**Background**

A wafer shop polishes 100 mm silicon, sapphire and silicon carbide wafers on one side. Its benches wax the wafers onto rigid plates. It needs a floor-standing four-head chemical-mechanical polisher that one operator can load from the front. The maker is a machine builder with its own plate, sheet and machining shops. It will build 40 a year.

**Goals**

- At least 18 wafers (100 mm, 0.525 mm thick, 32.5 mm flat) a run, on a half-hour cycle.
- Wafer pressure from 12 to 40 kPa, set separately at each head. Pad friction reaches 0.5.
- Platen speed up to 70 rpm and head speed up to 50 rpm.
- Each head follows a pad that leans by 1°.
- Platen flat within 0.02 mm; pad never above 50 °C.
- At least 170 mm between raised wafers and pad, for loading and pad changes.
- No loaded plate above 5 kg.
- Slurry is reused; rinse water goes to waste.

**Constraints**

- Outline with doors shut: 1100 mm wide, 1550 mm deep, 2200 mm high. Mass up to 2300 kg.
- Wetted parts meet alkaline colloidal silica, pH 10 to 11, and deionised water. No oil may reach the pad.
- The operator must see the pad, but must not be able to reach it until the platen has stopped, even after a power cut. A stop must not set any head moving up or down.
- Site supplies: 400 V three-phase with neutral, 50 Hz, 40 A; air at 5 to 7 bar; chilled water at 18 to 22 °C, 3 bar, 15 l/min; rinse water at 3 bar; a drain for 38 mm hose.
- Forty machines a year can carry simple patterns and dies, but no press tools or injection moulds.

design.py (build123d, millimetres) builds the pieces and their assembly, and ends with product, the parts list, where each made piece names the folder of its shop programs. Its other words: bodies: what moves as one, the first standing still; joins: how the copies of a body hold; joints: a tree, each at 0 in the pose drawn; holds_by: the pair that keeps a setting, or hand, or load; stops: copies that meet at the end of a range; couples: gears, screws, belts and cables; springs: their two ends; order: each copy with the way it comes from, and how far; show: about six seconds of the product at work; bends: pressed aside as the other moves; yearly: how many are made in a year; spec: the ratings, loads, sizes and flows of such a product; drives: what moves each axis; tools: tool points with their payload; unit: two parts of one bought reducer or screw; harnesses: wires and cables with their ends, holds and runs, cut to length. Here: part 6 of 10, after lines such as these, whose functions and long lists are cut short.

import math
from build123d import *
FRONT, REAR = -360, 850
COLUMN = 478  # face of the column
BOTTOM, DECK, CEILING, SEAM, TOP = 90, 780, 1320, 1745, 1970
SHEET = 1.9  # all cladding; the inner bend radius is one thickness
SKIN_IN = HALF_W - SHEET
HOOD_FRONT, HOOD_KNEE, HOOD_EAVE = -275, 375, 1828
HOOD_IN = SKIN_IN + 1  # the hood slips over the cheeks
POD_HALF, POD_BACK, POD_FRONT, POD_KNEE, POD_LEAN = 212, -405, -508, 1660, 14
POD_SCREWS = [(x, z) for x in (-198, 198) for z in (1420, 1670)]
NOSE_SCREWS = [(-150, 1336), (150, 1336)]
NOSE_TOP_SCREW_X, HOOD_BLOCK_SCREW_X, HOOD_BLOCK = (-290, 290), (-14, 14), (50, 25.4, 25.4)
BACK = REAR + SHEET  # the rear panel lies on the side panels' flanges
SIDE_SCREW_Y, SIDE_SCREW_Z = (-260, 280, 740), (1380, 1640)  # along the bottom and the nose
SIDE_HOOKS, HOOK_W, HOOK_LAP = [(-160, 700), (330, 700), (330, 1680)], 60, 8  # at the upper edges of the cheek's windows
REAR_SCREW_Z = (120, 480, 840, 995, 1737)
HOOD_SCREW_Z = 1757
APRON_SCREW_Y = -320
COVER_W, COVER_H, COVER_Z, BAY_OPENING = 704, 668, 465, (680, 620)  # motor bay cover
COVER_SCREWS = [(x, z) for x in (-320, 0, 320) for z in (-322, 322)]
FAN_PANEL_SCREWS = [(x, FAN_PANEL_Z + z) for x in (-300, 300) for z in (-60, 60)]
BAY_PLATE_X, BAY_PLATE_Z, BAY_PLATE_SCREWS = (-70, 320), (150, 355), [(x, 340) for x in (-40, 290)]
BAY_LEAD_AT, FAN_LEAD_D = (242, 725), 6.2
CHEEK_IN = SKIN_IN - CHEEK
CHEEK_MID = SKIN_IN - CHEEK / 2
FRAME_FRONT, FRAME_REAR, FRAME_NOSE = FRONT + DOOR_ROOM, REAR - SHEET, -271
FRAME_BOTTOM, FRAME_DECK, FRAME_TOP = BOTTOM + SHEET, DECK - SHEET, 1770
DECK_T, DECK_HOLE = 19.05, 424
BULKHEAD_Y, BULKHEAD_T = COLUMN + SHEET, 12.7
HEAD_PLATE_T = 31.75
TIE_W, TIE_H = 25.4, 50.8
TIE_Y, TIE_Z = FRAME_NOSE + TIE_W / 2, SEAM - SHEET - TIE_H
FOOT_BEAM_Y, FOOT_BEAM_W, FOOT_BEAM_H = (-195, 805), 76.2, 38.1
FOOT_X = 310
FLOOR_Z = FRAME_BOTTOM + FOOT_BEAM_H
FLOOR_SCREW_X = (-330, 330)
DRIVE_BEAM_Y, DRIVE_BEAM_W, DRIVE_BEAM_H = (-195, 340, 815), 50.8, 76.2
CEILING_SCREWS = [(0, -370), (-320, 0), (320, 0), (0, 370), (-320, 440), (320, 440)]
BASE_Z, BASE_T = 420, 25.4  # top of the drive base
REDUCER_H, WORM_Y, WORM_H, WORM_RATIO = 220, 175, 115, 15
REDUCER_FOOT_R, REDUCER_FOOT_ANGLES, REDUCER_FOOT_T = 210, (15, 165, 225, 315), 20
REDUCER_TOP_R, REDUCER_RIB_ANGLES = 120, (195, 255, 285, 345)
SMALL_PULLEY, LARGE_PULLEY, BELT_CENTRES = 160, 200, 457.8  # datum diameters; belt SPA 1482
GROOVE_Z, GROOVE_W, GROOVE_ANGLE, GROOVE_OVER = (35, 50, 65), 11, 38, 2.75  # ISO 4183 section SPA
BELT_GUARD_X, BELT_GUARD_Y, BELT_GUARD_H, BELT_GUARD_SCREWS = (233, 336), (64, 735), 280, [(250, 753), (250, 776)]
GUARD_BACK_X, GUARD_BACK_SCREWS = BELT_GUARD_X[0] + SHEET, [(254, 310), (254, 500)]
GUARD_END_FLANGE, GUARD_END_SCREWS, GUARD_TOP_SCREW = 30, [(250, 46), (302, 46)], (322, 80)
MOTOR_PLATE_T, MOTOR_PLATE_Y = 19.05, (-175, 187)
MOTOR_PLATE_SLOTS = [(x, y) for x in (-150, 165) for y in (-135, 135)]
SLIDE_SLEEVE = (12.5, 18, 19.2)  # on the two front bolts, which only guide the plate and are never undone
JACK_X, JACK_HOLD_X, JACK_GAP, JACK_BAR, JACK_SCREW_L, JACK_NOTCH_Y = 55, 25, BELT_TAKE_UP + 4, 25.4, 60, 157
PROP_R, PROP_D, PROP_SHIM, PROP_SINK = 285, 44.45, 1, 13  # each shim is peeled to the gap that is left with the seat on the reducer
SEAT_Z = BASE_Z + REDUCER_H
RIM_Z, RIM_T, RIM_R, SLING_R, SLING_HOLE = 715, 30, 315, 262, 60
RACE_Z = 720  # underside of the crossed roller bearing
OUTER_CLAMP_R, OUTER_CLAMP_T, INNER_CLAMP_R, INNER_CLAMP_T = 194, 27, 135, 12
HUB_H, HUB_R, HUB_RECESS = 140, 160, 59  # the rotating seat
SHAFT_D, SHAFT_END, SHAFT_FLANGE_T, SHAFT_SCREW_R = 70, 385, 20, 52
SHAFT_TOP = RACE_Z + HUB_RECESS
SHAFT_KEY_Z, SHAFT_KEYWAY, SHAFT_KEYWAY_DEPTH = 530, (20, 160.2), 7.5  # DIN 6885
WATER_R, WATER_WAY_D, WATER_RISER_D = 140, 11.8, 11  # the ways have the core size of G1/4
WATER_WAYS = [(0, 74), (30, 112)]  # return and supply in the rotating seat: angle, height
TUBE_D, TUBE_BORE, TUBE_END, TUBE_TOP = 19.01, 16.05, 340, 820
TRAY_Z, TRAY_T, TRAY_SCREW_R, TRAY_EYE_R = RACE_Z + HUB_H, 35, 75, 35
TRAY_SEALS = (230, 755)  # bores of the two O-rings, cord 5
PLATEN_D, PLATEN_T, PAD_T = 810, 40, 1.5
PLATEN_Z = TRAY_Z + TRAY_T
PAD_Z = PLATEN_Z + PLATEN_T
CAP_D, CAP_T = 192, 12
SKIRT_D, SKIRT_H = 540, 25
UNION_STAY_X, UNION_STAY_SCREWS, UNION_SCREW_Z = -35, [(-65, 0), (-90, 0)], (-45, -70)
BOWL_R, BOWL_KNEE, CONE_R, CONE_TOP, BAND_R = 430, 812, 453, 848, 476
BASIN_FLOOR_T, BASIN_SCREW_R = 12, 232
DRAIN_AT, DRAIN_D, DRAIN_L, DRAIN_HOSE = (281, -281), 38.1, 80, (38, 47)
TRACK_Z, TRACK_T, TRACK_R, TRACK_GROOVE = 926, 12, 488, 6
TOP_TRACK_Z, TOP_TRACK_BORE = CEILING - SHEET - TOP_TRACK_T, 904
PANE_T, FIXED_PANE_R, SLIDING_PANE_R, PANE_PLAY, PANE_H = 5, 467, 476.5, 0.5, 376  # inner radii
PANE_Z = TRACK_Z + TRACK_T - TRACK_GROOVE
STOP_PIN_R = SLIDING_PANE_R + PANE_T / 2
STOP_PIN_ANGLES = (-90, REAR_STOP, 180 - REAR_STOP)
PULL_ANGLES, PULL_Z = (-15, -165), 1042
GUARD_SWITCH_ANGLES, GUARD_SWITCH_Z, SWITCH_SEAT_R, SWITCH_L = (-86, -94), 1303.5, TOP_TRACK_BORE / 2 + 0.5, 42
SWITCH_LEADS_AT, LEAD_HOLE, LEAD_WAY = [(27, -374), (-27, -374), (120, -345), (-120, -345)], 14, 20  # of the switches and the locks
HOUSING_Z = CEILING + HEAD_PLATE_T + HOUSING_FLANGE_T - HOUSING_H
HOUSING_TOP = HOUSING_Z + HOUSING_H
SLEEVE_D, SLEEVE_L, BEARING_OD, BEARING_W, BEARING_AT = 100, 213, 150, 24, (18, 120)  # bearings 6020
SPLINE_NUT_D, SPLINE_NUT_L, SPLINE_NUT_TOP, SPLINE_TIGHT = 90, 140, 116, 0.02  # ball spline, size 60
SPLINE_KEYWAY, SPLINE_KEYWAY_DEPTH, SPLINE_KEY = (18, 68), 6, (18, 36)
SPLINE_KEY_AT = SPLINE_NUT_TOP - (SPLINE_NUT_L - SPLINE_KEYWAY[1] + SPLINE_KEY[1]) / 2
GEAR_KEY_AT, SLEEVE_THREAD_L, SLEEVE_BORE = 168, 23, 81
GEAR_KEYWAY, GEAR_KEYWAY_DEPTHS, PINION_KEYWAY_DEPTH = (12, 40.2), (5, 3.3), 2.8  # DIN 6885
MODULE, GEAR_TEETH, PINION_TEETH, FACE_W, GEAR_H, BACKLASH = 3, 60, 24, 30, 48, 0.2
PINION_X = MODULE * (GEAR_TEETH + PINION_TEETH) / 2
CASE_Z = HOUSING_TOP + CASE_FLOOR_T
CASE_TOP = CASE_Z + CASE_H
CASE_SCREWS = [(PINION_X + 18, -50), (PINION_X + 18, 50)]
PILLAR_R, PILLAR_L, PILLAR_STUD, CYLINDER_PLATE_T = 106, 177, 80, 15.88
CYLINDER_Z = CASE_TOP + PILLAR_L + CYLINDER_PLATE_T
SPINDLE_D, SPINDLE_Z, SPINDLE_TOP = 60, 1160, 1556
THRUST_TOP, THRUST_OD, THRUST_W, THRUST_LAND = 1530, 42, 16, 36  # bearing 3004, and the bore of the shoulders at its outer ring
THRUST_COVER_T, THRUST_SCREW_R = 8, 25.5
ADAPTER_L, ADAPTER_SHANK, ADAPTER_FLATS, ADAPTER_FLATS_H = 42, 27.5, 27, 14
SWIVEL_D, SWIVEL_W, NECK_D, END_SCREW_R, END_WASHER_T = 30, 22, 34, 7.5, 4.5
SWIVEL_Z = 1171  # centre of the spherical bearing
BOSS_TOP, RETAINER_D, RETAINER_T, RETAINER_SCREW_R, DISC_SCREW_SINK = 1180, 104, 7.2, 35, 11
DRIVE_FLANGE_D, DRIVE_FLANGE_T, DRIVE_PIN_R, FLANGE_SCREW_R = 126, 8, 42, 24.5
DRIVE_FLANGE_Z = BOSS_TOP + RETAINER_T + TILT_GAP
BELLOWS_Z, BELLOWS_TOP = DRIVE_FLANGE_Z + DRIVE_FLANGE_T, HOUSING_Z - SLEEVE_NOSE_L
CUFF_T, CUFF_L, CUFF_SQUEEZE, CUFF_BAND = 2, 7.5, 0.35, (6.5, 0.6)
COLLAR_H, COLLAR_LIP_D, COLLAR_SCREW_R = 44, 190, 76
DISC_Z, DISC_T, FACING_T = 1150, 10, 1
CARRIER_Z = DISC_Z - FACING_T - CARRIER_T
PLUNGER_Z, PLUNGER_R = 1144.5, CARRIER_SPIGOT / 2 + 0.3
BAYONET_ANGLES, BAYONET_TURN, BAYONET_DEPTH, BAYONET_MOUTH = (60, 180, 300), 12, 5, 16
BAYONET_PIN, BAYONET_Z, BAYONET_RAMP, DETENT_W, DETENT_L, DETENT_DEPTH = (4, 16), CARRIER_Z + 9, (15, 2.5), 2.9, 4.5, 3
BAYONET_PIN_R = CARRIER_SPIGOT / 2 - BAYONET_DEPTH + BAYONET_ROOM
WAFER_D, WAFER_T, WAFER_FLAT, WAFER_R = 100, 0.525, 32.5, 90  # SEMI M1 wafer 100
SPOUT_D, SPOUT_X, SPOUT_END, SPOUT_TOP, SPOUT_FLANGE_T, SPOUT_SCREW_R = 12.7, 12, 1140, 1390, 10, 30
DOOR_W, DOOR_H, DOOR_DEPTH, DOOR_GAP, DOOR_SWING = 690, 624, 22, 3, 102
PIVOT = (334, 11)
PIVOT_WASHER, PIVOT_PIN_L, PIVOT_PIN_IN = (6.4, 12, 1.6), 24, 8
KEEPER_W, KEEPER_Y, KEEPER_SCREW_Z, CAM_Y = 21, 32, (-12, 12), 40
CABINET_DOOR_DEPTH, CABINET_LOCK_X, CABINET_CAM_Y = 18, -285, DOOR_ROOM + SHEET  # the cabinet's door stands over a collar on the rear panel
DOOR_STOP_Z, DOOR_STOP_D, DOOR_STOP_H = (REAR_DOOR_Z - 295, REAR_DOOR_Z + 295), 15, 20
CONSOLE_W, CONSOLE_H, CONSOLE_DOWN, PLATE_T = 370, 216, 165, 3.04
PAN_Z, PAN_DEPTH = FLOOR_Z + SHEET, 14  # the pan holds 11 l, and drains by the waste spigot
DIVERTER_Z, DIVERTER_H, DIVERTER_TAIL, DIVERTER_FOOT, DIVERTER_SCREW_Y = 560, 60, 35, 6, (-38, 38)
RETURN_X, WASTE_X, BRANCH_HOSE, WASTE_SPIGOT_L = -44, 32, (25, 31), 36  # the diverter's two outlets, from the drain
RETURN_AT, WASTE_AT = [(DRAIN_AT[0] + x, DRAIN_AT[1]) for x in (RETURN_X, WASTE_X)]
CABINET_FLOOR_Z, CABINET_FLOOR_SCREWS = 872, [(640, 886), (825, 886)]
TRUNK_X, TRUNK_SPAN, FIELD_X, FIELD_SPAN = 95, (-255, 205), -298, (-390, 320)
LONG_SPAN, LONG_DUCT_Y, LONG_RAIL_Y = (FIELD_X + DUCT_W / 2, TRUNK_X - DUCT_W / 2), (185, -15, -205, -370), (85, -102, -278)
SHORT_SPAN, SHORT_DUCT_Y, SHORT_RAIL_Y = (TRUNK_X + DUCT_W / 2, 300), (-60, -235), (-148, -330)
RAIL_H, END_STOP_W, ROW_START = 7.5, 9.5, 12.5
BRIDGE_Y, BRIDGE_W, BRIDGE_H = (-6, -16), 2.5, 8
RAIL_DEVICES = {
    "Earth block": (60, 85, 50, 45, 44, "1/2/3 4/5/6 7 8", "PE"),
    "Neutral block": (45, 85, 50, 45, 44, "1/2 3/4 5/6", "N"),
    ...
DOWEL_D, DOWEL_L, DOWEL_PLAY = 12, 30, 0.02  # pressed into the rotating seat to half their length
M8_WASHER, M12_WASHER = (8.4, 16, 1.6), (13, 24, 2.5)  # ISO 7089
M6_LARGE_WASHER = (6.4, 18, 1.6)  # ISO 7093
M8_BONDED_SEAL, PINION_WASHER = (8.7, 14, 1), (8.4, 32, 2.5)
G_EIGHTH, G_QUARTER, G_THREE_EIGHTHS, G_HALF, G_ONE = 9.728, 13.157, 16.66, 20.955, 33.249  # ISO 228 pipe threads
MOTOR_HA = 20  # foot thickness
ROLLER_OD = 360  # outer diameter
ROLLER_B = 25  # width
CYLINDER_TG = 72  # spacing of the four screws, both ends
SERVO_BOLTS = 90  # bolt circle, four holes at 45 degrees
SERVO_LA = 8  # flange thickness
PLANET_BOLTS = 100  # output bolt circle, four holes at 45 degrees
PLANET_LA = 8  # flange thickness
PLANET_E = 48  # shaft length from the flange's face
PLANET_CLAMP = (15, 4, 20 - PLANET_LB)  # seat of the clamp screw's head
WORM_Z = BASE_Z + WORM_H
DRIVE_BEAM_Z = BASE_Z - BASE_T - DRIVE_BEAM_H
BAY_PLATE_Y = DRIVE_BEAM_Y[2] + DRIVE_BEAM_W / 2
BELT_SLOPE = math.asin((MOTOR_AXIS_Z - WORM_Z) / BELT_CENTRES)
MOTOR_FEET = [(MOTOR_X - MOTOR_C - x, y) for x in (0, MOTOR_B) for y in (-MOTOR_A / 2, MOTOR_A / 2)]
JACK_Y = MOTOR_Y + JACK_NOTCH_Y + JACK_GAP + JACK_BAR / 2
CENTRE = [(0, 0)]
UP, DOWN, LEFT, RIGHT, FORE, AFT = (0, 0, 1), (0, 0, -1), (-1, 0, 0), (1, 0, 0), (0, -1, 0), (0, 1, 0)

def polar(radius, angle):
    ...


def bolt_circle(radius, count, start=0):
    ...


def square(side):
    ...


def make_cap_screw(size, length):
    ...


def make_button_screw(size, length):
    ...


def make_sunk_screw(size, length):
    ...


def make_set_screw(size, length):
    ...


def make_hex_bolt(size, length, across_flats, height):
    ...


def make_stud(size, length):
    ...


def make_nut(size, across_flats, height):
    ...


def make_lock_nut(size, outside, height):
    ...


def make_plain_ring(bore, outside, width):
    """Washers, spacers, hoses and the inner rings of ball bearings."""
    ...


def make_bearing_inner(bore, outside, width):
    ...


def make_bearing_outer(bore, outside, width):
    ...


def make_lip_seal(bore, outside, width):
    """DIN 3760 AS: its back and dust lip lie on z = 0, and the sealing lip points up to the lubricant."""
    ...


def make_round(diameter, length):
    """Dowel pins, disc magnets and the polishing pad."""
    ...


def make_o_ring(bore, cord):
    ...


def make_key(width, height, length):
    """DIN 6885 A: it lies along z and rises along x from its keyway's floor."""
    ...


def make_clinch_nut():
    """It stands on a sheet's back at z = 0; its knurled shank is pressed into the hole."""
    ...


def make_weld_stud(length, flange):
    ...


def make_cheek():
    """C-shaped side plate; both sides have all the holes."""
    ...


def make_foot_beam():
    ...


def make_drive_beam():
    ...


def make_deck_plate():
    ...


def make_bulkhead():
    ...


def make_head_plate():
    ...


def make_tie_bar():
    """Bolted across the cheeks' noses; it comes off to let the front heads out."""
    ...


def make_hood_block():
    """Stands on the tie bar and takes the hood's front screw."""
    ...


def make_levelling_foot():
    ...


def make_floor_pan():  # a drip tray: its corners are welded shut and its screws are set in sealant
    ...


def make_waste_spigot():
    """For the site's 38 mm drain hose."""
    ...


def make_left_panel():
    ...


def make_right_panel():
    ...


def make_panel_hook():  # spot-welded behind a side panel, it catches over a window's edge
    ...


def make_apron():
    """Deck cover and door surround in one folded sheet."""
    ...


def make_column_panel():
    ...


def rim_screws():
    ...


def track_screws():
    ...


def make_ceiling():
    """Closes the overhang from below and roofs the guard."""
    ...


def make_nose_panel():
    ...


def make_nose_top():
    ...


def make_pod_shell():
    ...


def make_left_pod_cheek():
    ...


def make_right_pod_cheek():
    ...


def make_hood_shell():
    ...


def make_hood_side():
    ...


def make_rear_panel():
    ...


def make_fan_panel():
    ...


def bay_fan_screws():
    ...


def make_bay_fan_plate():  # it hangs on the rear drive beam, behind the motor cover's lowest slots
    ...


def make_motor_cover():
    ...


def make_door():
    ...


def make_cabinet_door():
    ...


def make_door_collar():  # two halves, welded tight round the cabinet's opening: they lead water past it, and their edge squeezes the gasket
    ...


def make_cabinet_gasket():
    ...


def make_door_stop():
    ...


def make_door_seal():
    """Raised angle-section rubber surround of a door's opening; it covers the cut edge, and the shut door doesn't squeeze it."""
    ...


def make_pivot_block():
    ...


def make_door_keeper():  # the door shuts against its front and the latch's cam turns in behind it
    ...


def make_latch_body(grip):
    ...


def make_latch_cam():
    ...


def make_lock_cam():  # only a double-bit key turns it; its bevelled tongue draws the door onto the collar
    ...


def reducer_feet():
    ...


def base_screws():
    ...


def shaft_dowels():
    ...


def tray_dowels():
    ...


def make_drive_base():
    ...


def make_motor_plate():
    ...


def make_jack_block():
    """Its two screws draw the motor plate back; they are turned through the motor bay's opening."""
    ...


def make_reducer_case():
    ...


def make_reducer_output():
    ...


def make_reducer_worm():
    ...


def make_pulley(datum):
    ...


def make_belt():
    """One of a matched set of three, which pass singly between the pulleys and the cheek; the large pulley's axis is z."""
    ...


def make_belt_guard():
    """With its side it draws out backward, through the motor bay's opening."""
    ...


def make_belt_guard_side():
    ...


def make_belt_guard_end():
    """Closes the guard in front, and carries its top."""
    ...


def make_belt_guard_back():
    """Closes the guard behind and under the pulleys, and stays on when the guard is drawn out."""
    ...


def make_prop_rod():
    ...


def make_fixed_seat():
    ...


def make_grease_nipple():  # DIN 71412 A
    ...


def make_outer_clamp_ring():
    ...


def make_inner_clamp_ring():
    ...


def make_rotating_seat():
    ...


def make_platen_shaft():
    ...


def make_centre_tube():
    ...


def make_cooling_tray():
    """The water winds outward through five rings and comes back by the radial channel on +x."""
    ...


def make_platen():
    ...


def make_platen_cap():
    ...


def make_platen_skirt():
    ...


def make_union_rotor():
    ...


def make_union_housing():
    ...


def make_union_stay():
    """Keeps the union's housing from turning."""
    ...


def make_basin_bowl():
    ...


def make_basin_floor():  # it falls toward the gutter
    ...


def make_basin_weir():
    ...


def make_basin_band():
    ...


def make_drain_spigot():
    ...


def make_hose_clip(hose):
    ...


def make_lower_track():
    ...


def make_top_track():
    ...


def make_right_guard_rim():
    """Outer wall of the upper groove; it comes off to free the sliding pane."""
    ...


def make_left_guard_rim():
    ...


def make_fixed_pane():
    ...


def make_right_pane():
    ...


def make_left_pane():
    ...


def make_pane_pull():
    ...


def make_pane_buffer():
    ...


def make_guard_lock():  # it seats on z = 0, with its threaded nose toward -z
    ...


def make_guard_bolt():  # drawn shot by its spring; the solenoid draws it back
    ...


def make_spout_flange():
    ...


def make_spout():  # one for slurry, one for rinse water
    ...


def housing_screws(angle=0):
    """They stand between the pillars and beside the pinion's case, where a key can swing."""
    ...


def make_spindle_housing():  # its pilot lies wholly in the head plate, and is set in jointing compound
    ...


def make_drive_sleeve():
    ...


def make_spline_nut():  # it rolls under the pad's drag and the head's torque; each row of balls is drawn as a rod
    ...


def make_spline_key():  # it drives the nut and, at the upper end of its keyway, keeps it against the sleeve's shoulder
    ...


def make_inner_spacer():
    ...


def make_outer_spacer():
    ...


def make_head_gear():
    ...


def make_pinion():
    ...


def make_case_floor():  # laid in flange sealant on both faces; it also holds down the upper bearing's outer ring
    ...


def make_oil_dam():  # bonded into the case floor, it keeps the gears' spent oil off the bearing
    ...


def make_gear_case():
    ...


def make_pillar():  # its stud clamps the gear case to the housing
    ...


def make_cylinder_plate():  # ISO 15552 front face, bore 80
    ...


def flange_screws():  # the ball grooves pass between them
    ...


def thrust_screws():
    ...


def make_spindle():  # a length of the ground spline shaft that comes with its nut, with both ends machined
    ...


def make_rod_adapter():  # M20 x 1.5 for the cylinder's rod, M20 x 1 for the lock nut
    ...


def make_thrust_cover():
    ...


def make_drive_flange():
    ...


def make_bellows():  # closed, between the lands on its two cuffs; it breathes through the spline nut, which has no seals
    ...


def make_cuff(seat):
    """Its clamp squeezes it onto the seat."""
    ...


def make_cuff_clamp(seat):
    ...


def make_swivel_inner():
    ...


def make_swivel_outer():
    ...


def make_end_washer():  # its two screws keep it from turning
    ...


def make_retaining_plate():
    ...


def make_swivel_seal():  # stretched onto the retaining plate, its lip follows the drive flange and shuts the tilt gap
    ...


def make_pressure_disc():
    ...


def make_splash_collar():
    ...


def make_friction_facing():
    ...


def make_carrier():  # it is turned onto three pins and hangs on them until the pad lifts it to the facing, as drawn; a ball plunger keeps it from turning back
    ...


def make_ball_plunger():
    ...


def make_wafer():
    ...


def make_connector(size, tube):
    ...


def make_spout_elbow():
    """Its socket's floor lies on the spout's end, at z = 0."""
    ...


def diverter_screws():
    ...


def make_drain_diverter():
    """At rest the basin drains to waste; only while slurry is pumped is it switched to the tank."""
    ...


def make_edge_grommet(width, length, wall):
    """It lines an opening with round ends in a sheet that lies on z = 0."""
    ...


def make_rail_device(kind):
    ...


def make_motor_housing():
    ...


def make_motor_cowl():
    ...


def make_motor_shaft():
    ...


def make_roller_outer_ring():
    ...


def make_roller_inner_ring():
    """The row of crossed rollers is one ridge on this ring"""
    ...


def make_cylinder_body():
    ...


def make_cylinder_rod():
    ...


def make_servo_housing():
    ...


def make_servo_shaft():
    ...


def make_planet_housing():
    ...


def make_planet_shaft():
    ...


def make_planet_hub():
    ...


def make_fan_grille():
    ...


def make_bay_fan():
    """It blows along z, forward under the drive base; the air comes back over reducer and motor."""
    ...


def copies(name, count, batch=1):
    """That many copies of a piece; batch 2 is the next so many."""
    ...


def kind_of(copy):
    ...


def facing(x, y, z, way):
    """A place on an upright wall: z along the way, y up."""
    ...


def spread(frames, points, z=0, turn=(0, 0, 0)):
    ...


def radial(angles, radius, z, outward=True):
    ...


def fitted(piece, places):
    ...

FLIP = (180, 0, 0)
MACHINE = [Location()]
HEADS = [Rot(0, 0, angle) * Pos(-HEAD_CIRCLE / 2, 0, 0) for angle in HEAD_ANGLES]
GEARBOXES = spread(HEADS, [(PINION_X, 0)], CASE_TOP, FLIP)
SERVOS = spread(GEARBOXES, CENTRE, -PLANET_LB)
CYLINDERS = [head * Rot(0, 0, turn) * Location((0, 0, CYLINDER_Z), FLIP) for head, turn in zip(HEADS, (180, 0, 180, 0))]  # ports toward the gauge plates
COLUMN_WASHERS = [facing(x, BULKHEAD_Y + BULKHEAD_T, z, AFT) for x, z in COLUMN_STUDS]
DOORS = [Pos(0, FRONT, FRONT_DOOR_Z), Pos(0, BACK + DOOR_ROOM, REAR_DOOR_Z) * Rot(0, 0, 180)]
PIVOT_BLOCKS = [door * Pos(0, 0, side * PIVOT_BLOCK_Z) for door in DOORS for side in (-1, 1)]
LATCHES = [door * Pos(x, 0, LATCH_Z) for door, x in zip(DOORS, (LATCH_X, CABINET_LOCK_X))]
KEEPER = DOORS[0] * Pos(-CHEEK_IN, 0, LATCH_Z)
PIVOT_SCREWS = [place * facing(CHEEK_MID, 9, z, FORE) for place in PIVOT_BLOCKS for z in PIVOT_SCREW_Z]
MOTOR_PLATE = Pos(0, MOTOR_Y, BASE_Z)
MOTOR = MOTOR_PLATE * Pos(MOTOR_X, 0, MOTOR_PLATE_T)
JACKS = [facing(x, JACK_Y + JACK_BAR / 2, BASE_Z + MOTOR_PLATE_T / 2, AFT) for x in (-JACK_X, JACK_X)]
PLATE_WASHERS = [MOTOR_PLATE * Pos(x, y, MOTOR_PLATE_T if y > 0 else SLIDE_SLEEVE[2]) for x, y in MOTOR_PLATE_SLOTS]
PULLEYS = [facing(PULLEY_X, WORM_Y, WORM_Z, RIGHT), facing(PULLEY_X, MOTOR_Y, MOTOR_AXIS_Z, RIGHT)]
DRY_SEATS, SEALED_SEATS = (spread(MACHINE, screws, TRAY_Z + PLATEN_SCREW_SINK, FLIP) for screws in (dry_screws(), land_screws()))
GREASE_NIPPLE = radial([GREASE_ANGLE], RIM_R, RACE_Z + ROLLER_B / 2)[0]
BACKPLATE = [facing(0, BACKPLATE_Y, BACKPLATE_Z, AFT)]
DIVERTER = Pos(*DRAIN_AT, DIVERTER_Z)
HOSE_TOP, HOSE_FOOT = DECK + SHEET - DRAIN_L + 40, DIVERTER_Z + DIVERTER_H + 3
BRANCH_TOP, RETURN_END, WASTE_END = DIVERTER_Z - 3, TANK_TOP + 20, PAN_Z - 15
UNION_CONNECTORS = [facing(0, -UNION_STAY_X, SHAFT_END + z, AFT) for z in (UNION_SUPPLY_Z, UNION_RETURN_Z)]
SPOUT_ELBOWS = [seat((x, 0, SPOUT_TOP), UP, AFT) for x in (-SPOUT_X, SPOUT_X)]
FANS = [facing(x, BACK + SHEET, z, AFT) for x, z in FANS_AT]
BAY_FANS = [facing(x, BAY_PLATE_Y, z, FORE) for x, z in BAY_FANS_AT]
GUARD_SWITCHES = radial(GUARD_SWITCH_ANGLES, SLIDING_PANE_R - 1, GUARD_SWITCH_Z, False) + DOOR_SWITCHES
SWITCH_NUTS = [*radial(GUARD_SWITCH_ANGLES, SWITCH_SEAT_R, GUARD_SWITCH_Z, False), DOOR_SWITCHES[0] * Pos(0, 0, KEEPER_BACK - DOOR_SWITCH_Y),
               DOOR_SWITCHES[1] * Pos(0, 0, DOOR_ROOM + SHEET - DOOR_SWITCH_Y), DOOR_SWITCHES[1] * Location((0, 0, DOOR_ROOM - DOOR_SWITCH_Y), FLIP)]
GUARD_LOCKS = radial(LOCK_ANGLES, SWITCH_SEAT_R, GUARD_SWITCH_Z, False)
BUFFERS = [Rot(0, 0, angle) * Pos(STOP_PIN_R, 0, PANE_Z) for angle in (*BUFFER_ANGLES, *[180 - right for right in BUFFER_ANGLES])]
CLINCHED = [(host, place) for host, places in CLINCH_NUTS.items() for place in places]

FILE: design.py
ROWS = {  # each rail's span and height, and its devices from -x on
    "Mounting rail-1": (LONG_SPAN, LONG_RAIL_Y[0], ["Power supply-1", *copies("Branch breaker", 6)[::-1], "Inverter breaker-1", "Safety timer-1"]),
    "Mounting rail-2": (LONG_SPAN, LONG_RAIL_Y[1], ["Controller-1", "Digital module-1", *copies("Analogue module", 2), "Circuit protector-1", "Safety relay-1"]),
    "Mounting rail-3": (LONG_SPAN, LONG_RAIL_Y[2], ["Feed terminal-1", *copies("Sensor terminal", 33), *copies("Twin terminal", 7), *copies("Switch terminal", 5), "Fan terminal-1"]),
    "Short rail-1": (SHORT_SPAN, SHORT_RAIL_Y[0], [*copies("Contactor", 2), "Distribution block-1"]),
    "Short rail-2": (SHORT_SPAN, SHORT_RAIL_Y[1], ["Main breaker-1", "Neutral block-1", "Earth block-1"]),
}
BRIDGED = [copy for copy in ROWS["Mounting rail-3"][2] if kind_of(copy) in ("Feed terminal", "Sensor terminal", "Twin terminal")]


def row_width(devices):
    return sum(RAIL_DEVICES[kind_of(device)][0] for device in devices)


ON_RAIL = {device: (span[0] + ROW_START + row_width(devices[:k]) + row_width([device]) / 2, y) for span, y, devices in ROWS.values() for k, device in enumerate(devices)}
END_STOPS_AT = [(span[0] + ROW_START + x, y) for span, y, devices in ROWS.values() for x in (-END_STOP_W / 2, row_width(devices) + END_STOP_W / 2)]
BRIDGES = spread(BACKPLATE, [(LONG_SPAN[0] + ROW_START, LONG_RAIL_Y[2] + y) for y in BRIDGE_Y], RAIL_H + RAIL_DEVICES["Sensor terminal"][2])
LONG_DUCTS, SHORT_DUCTS = (spread(BACKPLATE, [(0, y) for y in rows]) for rows in (LONG_DUCT_Y, SHORT_DUCT_Y))
TRUNK_DUCT, FIELD_DUCT = spread(BACKPLATE, [(TRUNK_X, 0), (FIELD_X, 0)], 0, (0, 0, 90))


def on_rails(kind):
    count = sum(kind_of(device) == kind for device in ON_RAIL)
    return fitted(make_rail_device(kind), spread(BACKPLATE, [ON_RAIL[device] for device in copies(kind, count)], RAIL_H))


def on_heads(*heights):
    return [head * Pos(0, 0, z) for head in HEADS for z in heights]


if __name__ == "__main__":
    assembly = Compound(children=[
        *fitted(make_cheek(), [Pos(-CHEEK_MID, 0, 0), Pos(CHEEK_MID, 0, 0)]),  # Cheek
        *fitted(make_foot_beam(), [Pos(0, y, FRAME_BOTTOM) for y in FOOT_BEAM_Y]),  # Foot beam
        *fitted(make_drive_beam(), [Pos(0, y, DRIVE_BEAM_Z) for y in DRIVE_BEAM_Y]),  # Drive beam
        Pos(0, 0, FRAME_DECK - DECK_T) * make_deck_plate(),  # Deck plate-1
        Pos(0, BULKHEAD_Y, 0) * make_bulkhead(),  # Bulkhead-1
        Pos(0, 0, CEILING) * make_head_plate(),  # Head plate-1
        Pos(0, TIE_Y, TIE_Z) * make_tie_bar(),  # Tie bar-1
        *fitted(make_cap_screw(10, 70), [Pos(x, TIE_Y, TIE_Z + TIE_H) for x in (-CHEEK_MID, CHEEK_MID)]),  # Tie screw
        *fitted(make_levelling_foot(), [Pos(x, y, 0) for y in FOOT_BEAM_Y for x in (-FOOT_X, FOOT_X)]),  # Levelling foot
        *fitted(make_nut(20, 30, 18), [Pos(x, y, FRAME_BOTTOM - 18) for y in FOOT_BEAM_Y for x in (-FOOT_X, FOOT_X)]),  # Foot nut
        Pos(0, 0, FLOOR_Z) * make_floor_pan(),  # Floor pan-1
        *fitted(make_button_screw(5, 10), spread(MACHINE, [(x, y) for x in FLOOR_SCREW_X for y in FOOT_BEAM_Y], PAN_Z)),  # Floor screw
        *fitted(make_clinch_nut(), [place for _, place in CLINCHED]),  # Clinch nut
        Pos(0, 0, BASE_Z - BASE_T) * make_drive_base(),  # Drive base-1
        *fitted(make_cap_screw(12, 45), spread(MACHINE, base_screws(), BASE_Z)),  # Base screw
        Pos(0, 0, BASE_Z) * make_reducer_case(),  # Reducer case-1
        Pos(0, 0, BASE_Z) * make_reducer_output(),  # Reducer output-1
        Pos(0, WORM_Y, WORM_Z) * make_reducer_worm(),  # Reducer worm-1
        *fitted(make_cap_screw(16, 40), spread(MACHINE, reducer_feet(), BASE_Z + REDUCER_FOOT_T)),  # Reducer screw
        MOTOR_PLATE * make_motor_plate(),  # Motor plate-1
        *fitted(make_plain_ring(*SLIDE_SLEEVE), spread([MOTOR_PLATE], MOTOR_PLATE_SLOTS[::2])),  # Slide sleeve
        *fitted(make_plain_ring(*M12_WASHER), PLATE_WASHERS),  # Motor plate washer
        *fitted(make_hex_bolt(12, 40, 18, 7.5), spread(PLATE_WASHERS, CENTRE, M12_WASHER[2])),  # Motor plate bolt
        MOTOR * make_motor_housing(),  # Motor housing-1
        MOTOR * make_motor_cowl(),  # Motor cowl-1
        MOTOR * make_motor_shaft(),  # Motor shaft-1
        *fitted(make_stud(12, 55), spread([MOTOR_PLATE], MOTOR_FEET, 56)),  # Motor stud
        *fitted(make_plain_ring(*M12_WASHER), spread([MOTOR_PLATE], MOTOR_FEET, MOTOR_PLATE_T + MOTOR_HA)),  # Motor washer
        *fitted(make_nut(12, 18, 10.8), spread([MOTOR_PLATE], MOTOR_FEET, MOTOR_PLATE_T + MOTOR_HA + M12_WASHER[2])),  # Motor nut
        Pos(0, JACK_Y, BASE_Z) * make_jack_block(),  # Jack block-1
        *fitted(make_cap_screw(10, 45), spread(MACHINE, [(-JACK_HOLD_X, JACK_Y), (JACK_HOLD_X, JACK_Y)], BASE_Z + JACK_BAR)),  # Jack block screw
        *fitted(make_cap_screw(10, JACK_SCREW_L), JACKS),  # Jack screw
        PULLEYS[0] * make_pulley(LARGE_PULLEY),  # Reducer pulley-1
        PULLEYS[1] * make_pulley(SMALL_PULLEY),  # Motor pulley-1
        *fitted(make_set_screw(8, 16), [pulley * facing(0, 40, 13, AFT) for pulley in PULLEYS]),  # Pulley set screw
        *fitted(make_belt(), [PULLEYS[0] * Location((0, 0, z), (0, 0, math.degrees(BELT_SLOPE))) for z in GROOVE_Z]),  # Belt
        Pos(0, 0, BASE_Z) * make_belt_guard(),  # Belt guard-1
        Pos(0, 0, BASE_Z) * make_belt_guard_side(),  # Belt guard side-1
        Pos(0, 0, BASE_Z) * make_belt_guard_end(),  # Belt guard end-1
        Pos(0, 0, BASE_Z) * make_belt_guard_back(),  # Belt guard back-1
        *fitted(make_cap_screw(5, 10), spread(MACHINE, GUARD_END_SCREWS + GUARD_BACK_SCREWS + BELT_GUARD_SCREWS, BASE_Z + SHEET)),  # Belt guard screw
        Pos(*GUARD_TOP_SCREW, BASE_Z + BELT_GUARD_H + SHEET) * make_button_screw(4, 8),  # Belt guard top screw-1
        *fitted(make_prop_rod(), spread(MACHINE, bolt_circle(PROP_R, 4), BASE_Z)),  # Prop rod
        *fitted(make_plain_ring(13, 44, PROP_SHIM), spread(MACHINE, bolt_circle(PROP_R, 4), RIM_Z - PROP_SHIM)),  # Rod shim
        *fitted(make_cap_screw(12, 35), spread(MACHINE, bolt_circle(PROP_R, 4), BASE_Z - BASE_T + PROP_SINK, FLIP)),  # Lower rod screw
        *fitted(make_cap_screw(12, 40), spread(MACHINE, bolt_circle(PROP_R, 4), RIM_Z + RIM_T - PROP_SINK)),  # Upper rod screw
        Pos(0, 0, SEAT_Z) * make_fixed_seat(),  # Fixed seat-1
        *fitted(make_cap_screw(12, 40), spread(MACHINE, bolt_circle(REDUCER_TOP_R, 6), SEAT_Z + 20)),  # Seat screw
        GREASE_NIPPLE * make_grease_nipple(),  # Grease nipple-1
        Pos(0, 0, RACE_Z) * make_roller_outer_ring(),  # Platen bearing outer-1
        Pos(0, 0, RACE_Z) * make_roller_inner_ring(),  # Platen bearing inner-1
        Pos(0, 0, RACE_Z + ROLLER_B) * make_outer_clamp_ring(),  # Outer clamp ring-1
        *fitted(make_cap_screw(8, 40), spread(MACHINE, bolt_circle(OUTER_CLAMP_R, 12), RACE_Z + ROLLER_B + OUTER_CLAMP_T)),  # Outer clamp screw
        Location((0, 0, RACE_Z + ROLLER_B + OUTER_CLAMP_T - 1), FLIP) * make_lip_seal(2 * HUB_R, ROLLER_OD, 18),  # Platen lip seal-1
        Pos(0, 0, RACE_Z - INNER_CLAMP_T) * make_inner_clamp_ring(),  # Inner clamp ring-1
        *fitted(make_cap_screw(8, 25), spread(MACHINE, bolt_circle(INNER_CLAMP_R, 8), RACE_Z - INNER_CLAMP_T, FLIP)),  # Inner clamp screw
        Pos(0, 0, RACE_Z) * make_rotating_seat(),  # Rotating seat-1
        *fitted(make_set_screw(G_QUARTER, 10), [radial([angle], HUB_R, RACE_Z + height)[0] for angle, height in WATER_WAYS]),  # Water plug
        *fitted(make_o_ring(16, 2), spread(MACHINE, [polar(WATER_R, angle) for angle, _ in WATER_WAYS], TRAY_Z - 0.75)),  # Port O-ring
        Pos(0, 0, SHAFT_END) * make_platen_shaft(),  # Platen shaft-1
        Pos(0, 0, SHAFT_TOP - 1.15) * make_o_ring(40, 3),  # Shaft O-ring-1
        *fitted(make_cap_screw(12, 40), spread(MACHINE, bolt_circle(SHAFT_SCREW_R, 6, 30), SHAFT_TOP - SHAFT_FLANGE_T, FLIP)),  # Shaft screw
        *fitted(make_round(DOWEL_D, DOWEL_L), spread(MACHINE, shaft_dowels(), SHAFT_TOP - DOWEL_L / 2)),  # Shaft dowel
        Pos(SHAFT_D / 2 - SHAFT_KEYWAY_DEPTH, 0, SHAFT_KEY_Z) * make_key(20, 12, 160),  # Shaft key-1
        Pos(0, 0, TUBE_END) * make_centre_tube(),  # Centre tube-1
        Pos(0, 0, TRAY_Z) * make_cooling_tray(),  # Cooling tray-1
        Pos(0, 0, TRAY_Z - SKIRT_H) * make_platen_skirt(),  # Platen skirt-1
        *fitted(make_round(DOWEL_D, DOWEL_L), spread(MACHINE, tray_dowels(), TRAY_Z - DOWEL_L / 2)),  # Tray dowel
        *fitted(make_cap_screw(12, 55), spread(MACHINE, bolt_circle(TRAY_SCREW_R, 6), PLATEN_Z)),  # Tray screw
        Pos(0, 0, PLATEN_Z - 1.95) * make_o_ring(TRAY_SEALS[0], 5),  # Inner tray O-ring-1
        Pos(0, 0, PLATEN_Z - 1.95) * make_o_ring(TRAY_SEALS[1], 5),  # Outer tray O-ring-1
        Pos(0, 0, PLATEN_Z) * make_platen(),  # Platen-1
        *fitted(make_plain_ring(*M8_BONDED_SEAL), SEALED_SEATS),  # Bonded washer
        *fitted(make_cap_screw(8, 40), DRY_SEATS + spread(SEALED_SEATS, CENTRE, M8_BONDED_SEAL[2])),  # Platen screw
        Pos(0, 0, PLATEN_Z) * make_plain_ring(8.4, 20, PLATEN_T - CAP_T),  # Cap spacer-1
        Pos(0, 0, PAD_Z - CAP_T) * make_platen_cap(),  # Platen cap-1
        Pos(0, 0, PAD_Z) * make_sunk_screw(8, 60),  # Platen cap screw-1
        Pos(0, 0, PAD_Z) * make_round(PLATEN_D - 2, PAD_T),  # Polishing pad-1
        Pos(0, 0, SHAFT_END) * make_union_rotor(),  # Union rotor-1
        Pos(0, 0, SHAFT_END) * make_union_housing(),  # Union housing-1
        Pos(0, 0, SHAFT_END) * make_union_stay(),  # Union stay-1
        *fitted(make_cap_screw(6, 12), spread(MACHINE, UNION_STAY_SCREWS, BASE_Z - BASE_T - PLATE_T, FLIP)),  # Stay screw
        *fitted(make_cap_screw(6, 12), [facing(UNION_STAY_X - PLATE_T, 0, SHAFT_END + z, LEFT) for z in UNION_SCREW_Z]),  # Stay screw
        *fitted(make_connector(G_HALF, 10), UNION_CONNECTORS),  # Union connector
        Pos(0, 0, DECK) * make_basin_bowl(),  # Basin bowl-1
        Pos(0, 0, DECK) * make_basin_floor(),  # Basin floor-1
        Pos(0, 0, DECK + BASIN_FLOOR_T) * make_basin_weir(),  # Basin weir-1
        Pos(0, 0, CONE_TOP + SHEET) * make_basin_band(),  # Basin band-1
        *fitted(make_cap_screw(8, 30), spread(MACHINE, bolt_circle(BASIN_SCREW_R, 6), DECK + BASIN_FLOOR_T)),  # Basin screw
        Pos(*DRAIN_AT, DECK + SHEET) * make_drain_spigot(),  # Drain spigot-1
        Pos(*DRAIN_AT, HOSE_FOOT) * make_plain_ring(*DRAIN_HOSE, HOSE_TOP - HOSE_FOOT),  # Drain hose-1
        *fitted(make_hose_clip(DRAIN_HOSE[1]), [Pos(*DRAIN_AT, z) for z in (HOSE_TOP - 22, HOSE_FOOT + 10)]),  # Hose clip
        DIVERTER * make_drain_diverter(),  # Drain diverter-1
        *fitted(make_cap_screw(5, 16), [facing(CHEEK_IN - DIVERTER_FOOT, DRAIN_AT[1] + y, DIVERTER_Z + z, LEFT) for y, z in diverter_screws()]),  # Diverter screw
        Pos(*RETURN_AT, RETURN_END) * make_plain_ring(*BRANCH_HOSE, BRANCH_TOP - RETURN_END),  # Return hose-1
        Pos(*WASTE_AT, WASTE_END) * make_plain_ring(*BRANCH_HOSE, BRANCH_TOP - WASTE_END),  # Waste hose-1
        *fitted(make_hose_clip(BRANCH_HOSE[1]), spread(MACHINE, [RETURN_AT, WASTE_AT], BRANCH_TOP - 24)),  # Branch clip
        Pos(*WASTE_AT, PAN_Z) * make_waste_spigot(),  # Waste spigot-1
        Pos(0, 0, TRACK_Z) * make_lower_track(),  # Lower track-1
        *fitted(make_round(4, TRACK_T), spread(MACHINE, [polar(STOP_PIN_R, angle) for angle in STOP_PIN_ANGLES], TRACK_Z)),  # Stop pin
        Pos(0, 0, TOP_TRACK_Z) * make_top_track(),  # Top track-1
        *fitted(make_button_screw(4, 10), spread(MACHINE, track_screws(), CEILING)),  # Track screw
        Pos(0, 0, TOP_TRACK_Z) * make_left_guard_rim(),  # Left guard rim-1
        Pos(0, 0, TOP_TRACK_Z) * make_right_guard_rim(),  # Right guard rim-1
        *fitted(make_button_screw(4, 8), spread(MACHINE, rim_screws(), CEILING)),  # Rim screw
        Pos(0, 0, PANE_Z) * make_fixed_pane(),  # Fixed pane-1
        Pos(0, 0, PANE_Z) * make_right_pane(),  # Right pane-1
        Pos(0, 0, PANE_Z) * make_left_pane(),  # Left pane-1
        *fitted(make_pane_pull(), radial(PULL_ANGLES, SLIDING_PANE_R + PANE_T, PULL_Z)),  # Pane pull
        *fitted(make_round(6, 3), radial(GUARD_SWITCH_ANGLES, SLIDING_PANE_R, GUARD_SWITCH_Z)),  # Pane magnet
        *fitted(make_round(8, SWITCH_L), GUARD_SWITCHES),  # Guard switch
        *fitted(make_nut(8, 13, 4), SWITCH_NUTS),  # Switch nut
        *fitted(make_guard_lock(), GUARD_LOCKS),  # Guard lock
        *fitted(make_guard_bolt(), GUARD_LOCKS),  # Guard bolt
        *fitted(make_pane_buffer(), BUFFERS),  # Pane buffer
        Pos(0, 0, CEILING + HEAD_PLATE_T) * make_spout_flange(),  # Spout flange-1
        *fitted(make_spout(), spread(MACHINE, [(-SPOUT_X, 0), (SPOUT_X, 0)], SPOUT_END)),  # Spout
        *fitted(make_cap_screw(6, 20), spread(MACHINE, bolt_circle(SPOUT_SCREW_R, 2, 90), CEILING + HEAD_PLATE_T + SPOUT_FLANGE_T)),  # Spout screw
        *fitted(make_spout_elbow(), SPOUT_ELBOWS),  # Spout elbow
        *fitted(make_spindle_housing(), on_heads(HOUSING_Z)),  # Spindle housing
        *fitted(make_cap_screw(12, 40), spread(HEADS, housing_screws(), HOUSING_TOP)),  # Housing screw
        *fitted(make_lip_seal(110, 130, 12), on_heads(HOUSING_Z)),  # Sleeve lip seal
        *fitted(make_drive_sleeve(), on_heads(HOUSING_Z)),  # Drive sleeve
        *fitted(make_spline_nut(), on_heads(HOUSING_Z + SPLINE_NUT_TOP - SPLINE_NUT_L / 2)),  # Ball spline nut
        *fitted(make_spline_key(), spread(HEADS, [(SPLINE_NUT_D / 2 - SPLINE_KEYWAY_DEPTH, 0)], HOUSING_Z + SPLINE_KEY_AT)),  # Spline key
        *fitted(make_bearing_inner(SLEEVE_D, BEARING_OD, BEARING_W), on_heads(*[HOUSING_Z + z for z in BEARING_AT])),  # Sleeve bearing inner
        *fitted(make_bearing_outer(SLEEVE_D, BEARING_OD, BEARING_W), on_heads(*[HOUSING_Z + z for z in BEARING_AT])),  # Sleeve bearing outer
        *fitted(make_inner_spacer(), on_heads(HOUSING_Z + BEARING_AT[0] + BEARING_W)),  # Inner spacer
        *fitted(make_outer_spacer(), on_heads(HOUSING_Z + BEARING_AT[0] + BEARING_W)),  # Outer spacer
        *fitted(make_key(12, 8, 40), spread(HEADS, [(SLEEVE_D / 2 - GEAR_KEYWAY_DEPTHS[0], 0)], HOUSING_Z + GEAR_KEY_AT)),  # Gear key
        *fitted(make_head_gear(), on_heads(HOUSING_TOP)),  # Head gear
        *fitted(make_lock_nut(SLEEVE_D, 130, 18), on_heads(HOUSING_TOP + GEAR_H)),  # Sleeve nut
        *fitted(make_case_floor(), on_heads(HOUSING_TOP)),  # Case floor
        *fitted(make_oil_dam(), on_heads(CASE_Z)),  # Oil dam
        *fitted(make_gear_case(), on_heads(CASE_Z)),  # Gear case
        *fitted(make_cap_screw(6, 20), spread(HEADS, CASE_SCREWS, HOUSING_TOP, FLIP)),  # Case screw
        *fitted(make_pinion(), spread(HEADS, [(PINION_X, 0)], CASE_TOP - PLANET_E)),  # Pinion
        *fitted(make_plain_ring(*PINION_WASHER), spread(GEARBOXES, CENTRE, PLANET_E)),  # Pinion washer
        *fitted(make_button_screw(8, 16), spread(GEARBOXES, CENTRE, PLANET_E + PINION_WASHER[2])),  # Pinion screw
        *fitted(make_planet_housing(), GEARBOXES),  # Gearbox housing
        *fitted(make_planet_shaft(), GEARBOXES),  # Gearbox shaft
        *fitted(make_planet_hub(), GEARBOXES),  # Gearbox hub
        *fitted(make_cap_screw(5, 16), [gearbox * facing(*PLANET_CLAMP, AFT) for gearbox in GEARBOXES]),  # Hub screw
        *fitted(make_cap_screw(6, 20), spread(GEARBOXES, bolt_circle(PLANET_BOLTS / 2, 4, 45), -PLANET_LA, FLIP)),  # Gearbox screw
        *fitted(make_servo_housing(), SERVOS),  # Servo housing
        *fitted(make_servo_shaft(), SERVOS),  # Servo shaft
        *fitted(make_cap_screw(6, 16), spread(SERVOS, bolt_circle(SERVO_BOLTS / 2, 4, 45), -SERVO_LA, FLIP)),  # Servo screw
        *fitted(make_pillar(), spread(HEADS, bolt_circle(PILLAR_R, 4, 45), CASE_TOP)),  # Pillar
        *fitted(make_cylinder_plate(), on_heads(CASE_TOP + PILLAR_L)),  # Cylinder plate
        *fitted(make_cap_screw(10, 30), spread(HEADS, bolt_circle(PILLAR_R, 4, 45), CYLINDER_Z)),  # Pillar screw
        *fitted(make_cap_screw(10, 30), spread(HEADS, square(CYLINDER_TG), CASE_TOP + PILLAR_L, FLIP)),  # Cylinder screw

        *fitted(make_cylinder_body(), CYLINDERS),  # Cylinder body
        *fitted(make_cylinder_rod(), CYLINDERS),  # Cylinder rod
        *fitted(make_nut(20, 30, 10), on_heads(THRUST_TOP + ADAPTER_L)),  # Rod nut
        *fitted(make_rod_adapter(), on_heads(THRUST_TOP)),  # Rod adapter
        *fitted(make_bearing_inner(20, THRUST_OD, THRUST_W), on_heads(THRUST_TOP - THRUST_W)),  # Thrust bearing inner
        *fitted(make_bearing_outer(20, THRUST_OD, THRUST_W), on_heads(THRUST_TOP - THRUST_W)),  # Thrust bearing outer
        *fitted(make_lock_nut(20, 32, 10), on_heads(THRUST_TOP - THRUST_W - 10)),  # Adapter nut
        *fitted(make_spindle(), on_heads(SPINDLE_Z)),  # Spindle
        *fitted(make_thrust_cover(), on_heads(SPINDLE_TOP)),  # Thrust cover
        *fitted(make_hex_bolt(5, 16, 8, 3.5), spread(HEADS, thrust_screws(), SPINDLE_TOP + THRUST_COVER_T)),  # Thrust screw
        *fitted(make_drive_flange(), on_heads(DRIVE_FLANGE_Z)),  # Drive flange
        *fitted(make_sunk_screw(6, 20), spread(HEADS, flange_screws(), DRIVE_FLANGE_Z, FLIP)),  # Flange screw
        *fitted(make_round(10, 18), spread(HEADS, bolt_circle(DRIVE_PIN_R, 2), BELLOWS_Z - 18)),  # Drive pin
        *fitted(make_bellows(), on_heads(BELLOWS_Z)),  # Bellows
        *fitted(make_cuff(DRIVE_FLANGE_D), on_heads(BELLOWS_Z - CUFF_L)),  # Lower cuff
        *fitted(make_cuff_clamp(DRIVE_FLANGE_D), on_heads(BELLOWS_Z - CUFF_L)),  # Lower cuff clamp
        *fitted(make_cuff(SLEEVE_D), on_heads(BELLOWS_TOP)),  # Upper cuff
        *fitted(make_cuff_clamp(SLEEVE_D), on_heads(BELLOWS_TOP)),  # Upper cuff clamp
        *fitted(make_swivel_inner(), on_heads(SWIVEL_Z)),  # Swivel inner
        *fitted(make_swivel_outer(), on_heads(SWIVEL_Z)),  # Swivel outer
        *fitted(make_end_washer(), on_heads(SPINDLE_Z - END_WASHER_T)),  # End washer
        *fitted(make_sunk_screw(5, 16), spread(HEADS, bolt_circle(END_SCREW_R, 2, 90), SPINDLE_Z - END_WASHER_T, FLIP)),  # End screw
        *fitted(make_retaining_plate(), on_heads(BOSS_TOP)),  # Retaining plate
        *fitted(make_swivel_seal(), on_heads(BOSS_TOP)),  # Swivel V-ring
        *fitted(make_pressure_disc(), on_heads(DISC_Z)),  # Pressure disc
        *fitted(make_cap_screw(6, 25), spread(HEADS, bolt_circle(RETAINER_SCREW_R, 4, 45), DISC_Z + DISC_SCREW_SINK, FLIP)),  # Disc screw
        *fitted(make_splash_collar(), on_heads(BOSS_TOP)),  # Splash collar
        *fitted(make_cap_screw(5, 12), spread(HEADS, bolt_circle(COLLAR_SCREW_R, 3), BOSS_TOP + 4)),  # Collar screw
        *fitted(make_friction_facing(), on_heads(DISC_Z - FACING_T)),  # Friction facing
        *fitted(make_ball_plunger(), [head * radial([0], PLUNGER_R, PLUNGER_Z, False)[0] for head in HEADS]),  # Ball plunger
        *fitted(make_round(*BAYONET_PIN), [head * place for head in HEADS for place in radial(BAYONET_ANGLES, BAYONET_PIN_R, BAYONET_Z)]),  # Bayonet pin
        *fitted(make_carrier(), on_heads(CARRIER_Z)),  # Carrier
        *fitted(make_wafer(), [head * Rot(0, 0, angle) * Pos(WAFER_R, 0, CARRIER_Z - WAFER_T) for head in HEADS for angle in range(0, 360, 72)]),  # Wafer
        Location() * make_apron(),  # Apron-1
        *fitted(make_button_screw(5, 10), spread(MACHINE, [(-CHEEK_MID, APRON_SCREW_Y), (CHEEK_MID, APRON_SCREW_Y)], BOTTOM, FLIP)),  # Apron screw
        Pos(0, 0, CEILING - SHEET) * make_ceiling(),  # Ceiling-1
        *fitted(make_button_screw(5, 10), spread(MACHINE, CEILING_SCREWS, CEILING - SHEET, FLIP)),  # Ceiling screw
        Location() * make_left_panel(),  # Left panel-1
        Location() * make_right_panel(),  # Right panel-1
        *fitted(make_panel_hook(), [Location((side * SKIN_IN, y, z), (0, 0, turn)) for side, turn in ((-1, 0), (1, 180)) for y, z in SIDE_HOOKS]),  # Panel hook
        *fitted(make_button_screw(5, 10), spread(MACHINE, [(x, y) for x in (-CHEEK_MID, CHEEK_MID) for y in SIDE_SCREW_Y], BOTTOM, FLIP)),  # Side screw
        *fitted(make_button_screw(5, 10), [facing(x, FRAME_NOSE - SHEET, z, FORE) for x in (-CHEEK_MID, CHEEK_MID) for z in SIDE_SCREW_Z]),  # Side screw
        Pos(0, COLUMN, DECK) * make_column_panel(),  # Column panel-1
        *fitted(make_weld_stud(25, 7.5), spread(COLUMN_WASHERS, CENTRE, -BULKHEAD_T)),  # Column stud
        *fitted(make_plain_ring(*M6_LARGE_WASHER), COLUMN_WASHERS),  # Column washer
        *fitted(make_nut(6, 10, 5.2), spread(COLUMN_WASHERS, CENTRE, M6_LARGE_WASHER[2])),  # Column nut
        Location() * make_nose_panel(),  # Nose panel-1
        Pos(0, 0, SEAM - SHEET) * make_nose_top(),  # Nose top-1
        *fitted(make_button_screw(5, 10), [facing(x, POD_BACK, z, FORE) for x, z in NOSE_SCREWS]),  # Nose screw
        *fitted(make_button_screw(5, 10), spread(MACHINE, [(x, TIE_Y) for x in NOSE_TOP_SCREW_X], SEAM)),  # Nose screw
        Location() * make_pod_shell(),  # Pod shell-1
        Location() * make_left_pod_cheek(),  # Left pod cheek-1
        Location() * make_right_pod_cheek(),  # Right pod cheek-1
        *fitted(make_cap_screw(4, 8), [facing(x, POD_BACK + SHEET, z, AFT) for x, z in POD_SCREWS]),  # Pod screw
        Pos(0, TIE_Y, SEAM) * make_hood_block(),  # Hood block-1
        *fitted(make_cap_screw(5, 35), spread(MACHINE, [(x, TIE_Y) for x in HOOD_BLOCK_SCREW_X], SEAM + HOOD_BLOCK[2])),  # Hood block screw
        Location() * make_hood_shell(),  # Hood shell-1
        *fitted(make_hood_side(), [Pos(-HOOD_IN - SHEET, 0, 0), Pos(HOOD_IN, 0, 0)]),  # Hood side
        *fitted(make_button_screw(5, 10), [*[facing(x, REAR, HOOD_SCREW_Z, AFT) for x in (-CHEEK_MID, CHEEK_MID)], facing(0, HOOD_FRONT, HOOD_SCREW_Z, FORE)]),  # Hood screw
        Pos(0, REAR, 0) * make_rear_panel(),  # Rear panel-1
        *fitted(make_button_screw(5, 12), [facing(x, BACK, z, AFT) for x in (-CHEEK_MID, CHEEK_MID) for z in REAR_SCREW_Z]),  # Rear screw
        Pos(0, BACK, COVER_Z) * make_motor_cover(),  # Motor cover-1
        *fitted(make_button_screw(4, 8), [facing(x, BACK + SHEET, COVER_Z + z, AFT) for x, z in COVER_SCREWS]),  # Cover screw
        *fitted(make_fan_grille(), FANS),  # Filter fan
        Pos(0, BACK, 0) * make_fan_panel(),  # Fan panel-1
        *fitted(make_button_screw(4, 8), [facing(x, BACK + SHEET, z, AFT) for x, z in FAN_PANEL_SCREWS]),  # Fan panel screw
        Pos(0, BAY_PLATE_Y, 0) * make_bay_fan_plate(),  # Bay fan plate-1
        *fitted(make_button_screw(5, 10), [facing(x, BAY_PLATE_Y + SHEET, z, AFT) for x, z in BAY_PLATE_SCREWS]),  # Bay plate screw
        *fitted(make_bay_fan(), BAY_FANS),  # Bay fan
        *fitted(make_button_screw(4, 10), [facing(x, BAY_PLATE_Y + SHEET, z, AFT) for x, z in bay_fan_screws()]),  # Bay fan screw
        Pos(*BAY_LEAD_AT, CABINET_FLOOR_Z) * make_edge_grommet(LEAD_HOLE, LEAD_HOLE, (LEAD_HOLE - FAN_LEAD_D) / 2),  # Fan lead grommet-1
        DOORS[0] * make_door(),  # Door-1
        DOORS[0] * make_door_seal(),  # Door seal-1
        DOORS[1] * make_cabinet_door(),  # Cabinet door-1
        DOORS[1] * make_cabinet_gasket(),  # Cabinet gasket-1
        *fitted(make_door_collar(), [DOORS[1] * Rot(0, turn, 0) for turn in (0, 180)]),  # Door collar
        *fitted(make_door_stop(), [facing(-CHEEK_MID, BACK, z, AFT) for z in DOOR_STOP_Z]),  # Door stop
        *fitted(make_pivot_block(), PIVOT_BLOCKS),  # Pivot block
        *fitted(make_cap_screw(4, 30), PIVOT_SCREWS),  # Pivot screw
        *fitted(make_plain_ring(*PIVOT_WASHER), [door * Pos(*PIVOT, z) for door in DOORS for z in (-DOOR_H / 2 - PIVOT_WASHER[2], DOOR_H / 2)]),  # Pivot washer
        *fitted(make_round(6, PIVOT_PIN_L), [door * Pos(*PIVOT, z) for door in DOORS for z in (PIVOT_PIN_IN - DOOR_H / 2 - PIVOT_PIN_L, DOOR_H / 2 - PIVOT_PIN_IN)]),  # Pivot pin
        KEEPER * make_door_keeper(),  # Door keeper-1
        *fitted(make_cap_screw(4, 20), [KEEPER * facing(12, KEEPER_Y, z, RIGHT) for z in KEEPER_SCREW_Z]),  # Keeper screw
        LATCHES[0] * make_latch_body(CAM_Y),  # Latch body-1
        LATCHES[0] * make_latch_cam(),  # Latch cam-1
        LATCHES[1] * make_latch_body(CABINET_CAM_Y),  # Cabinet lock body-1
        LATCHES[1] * make_lock_cam(),  # Cabinet lock cam-1
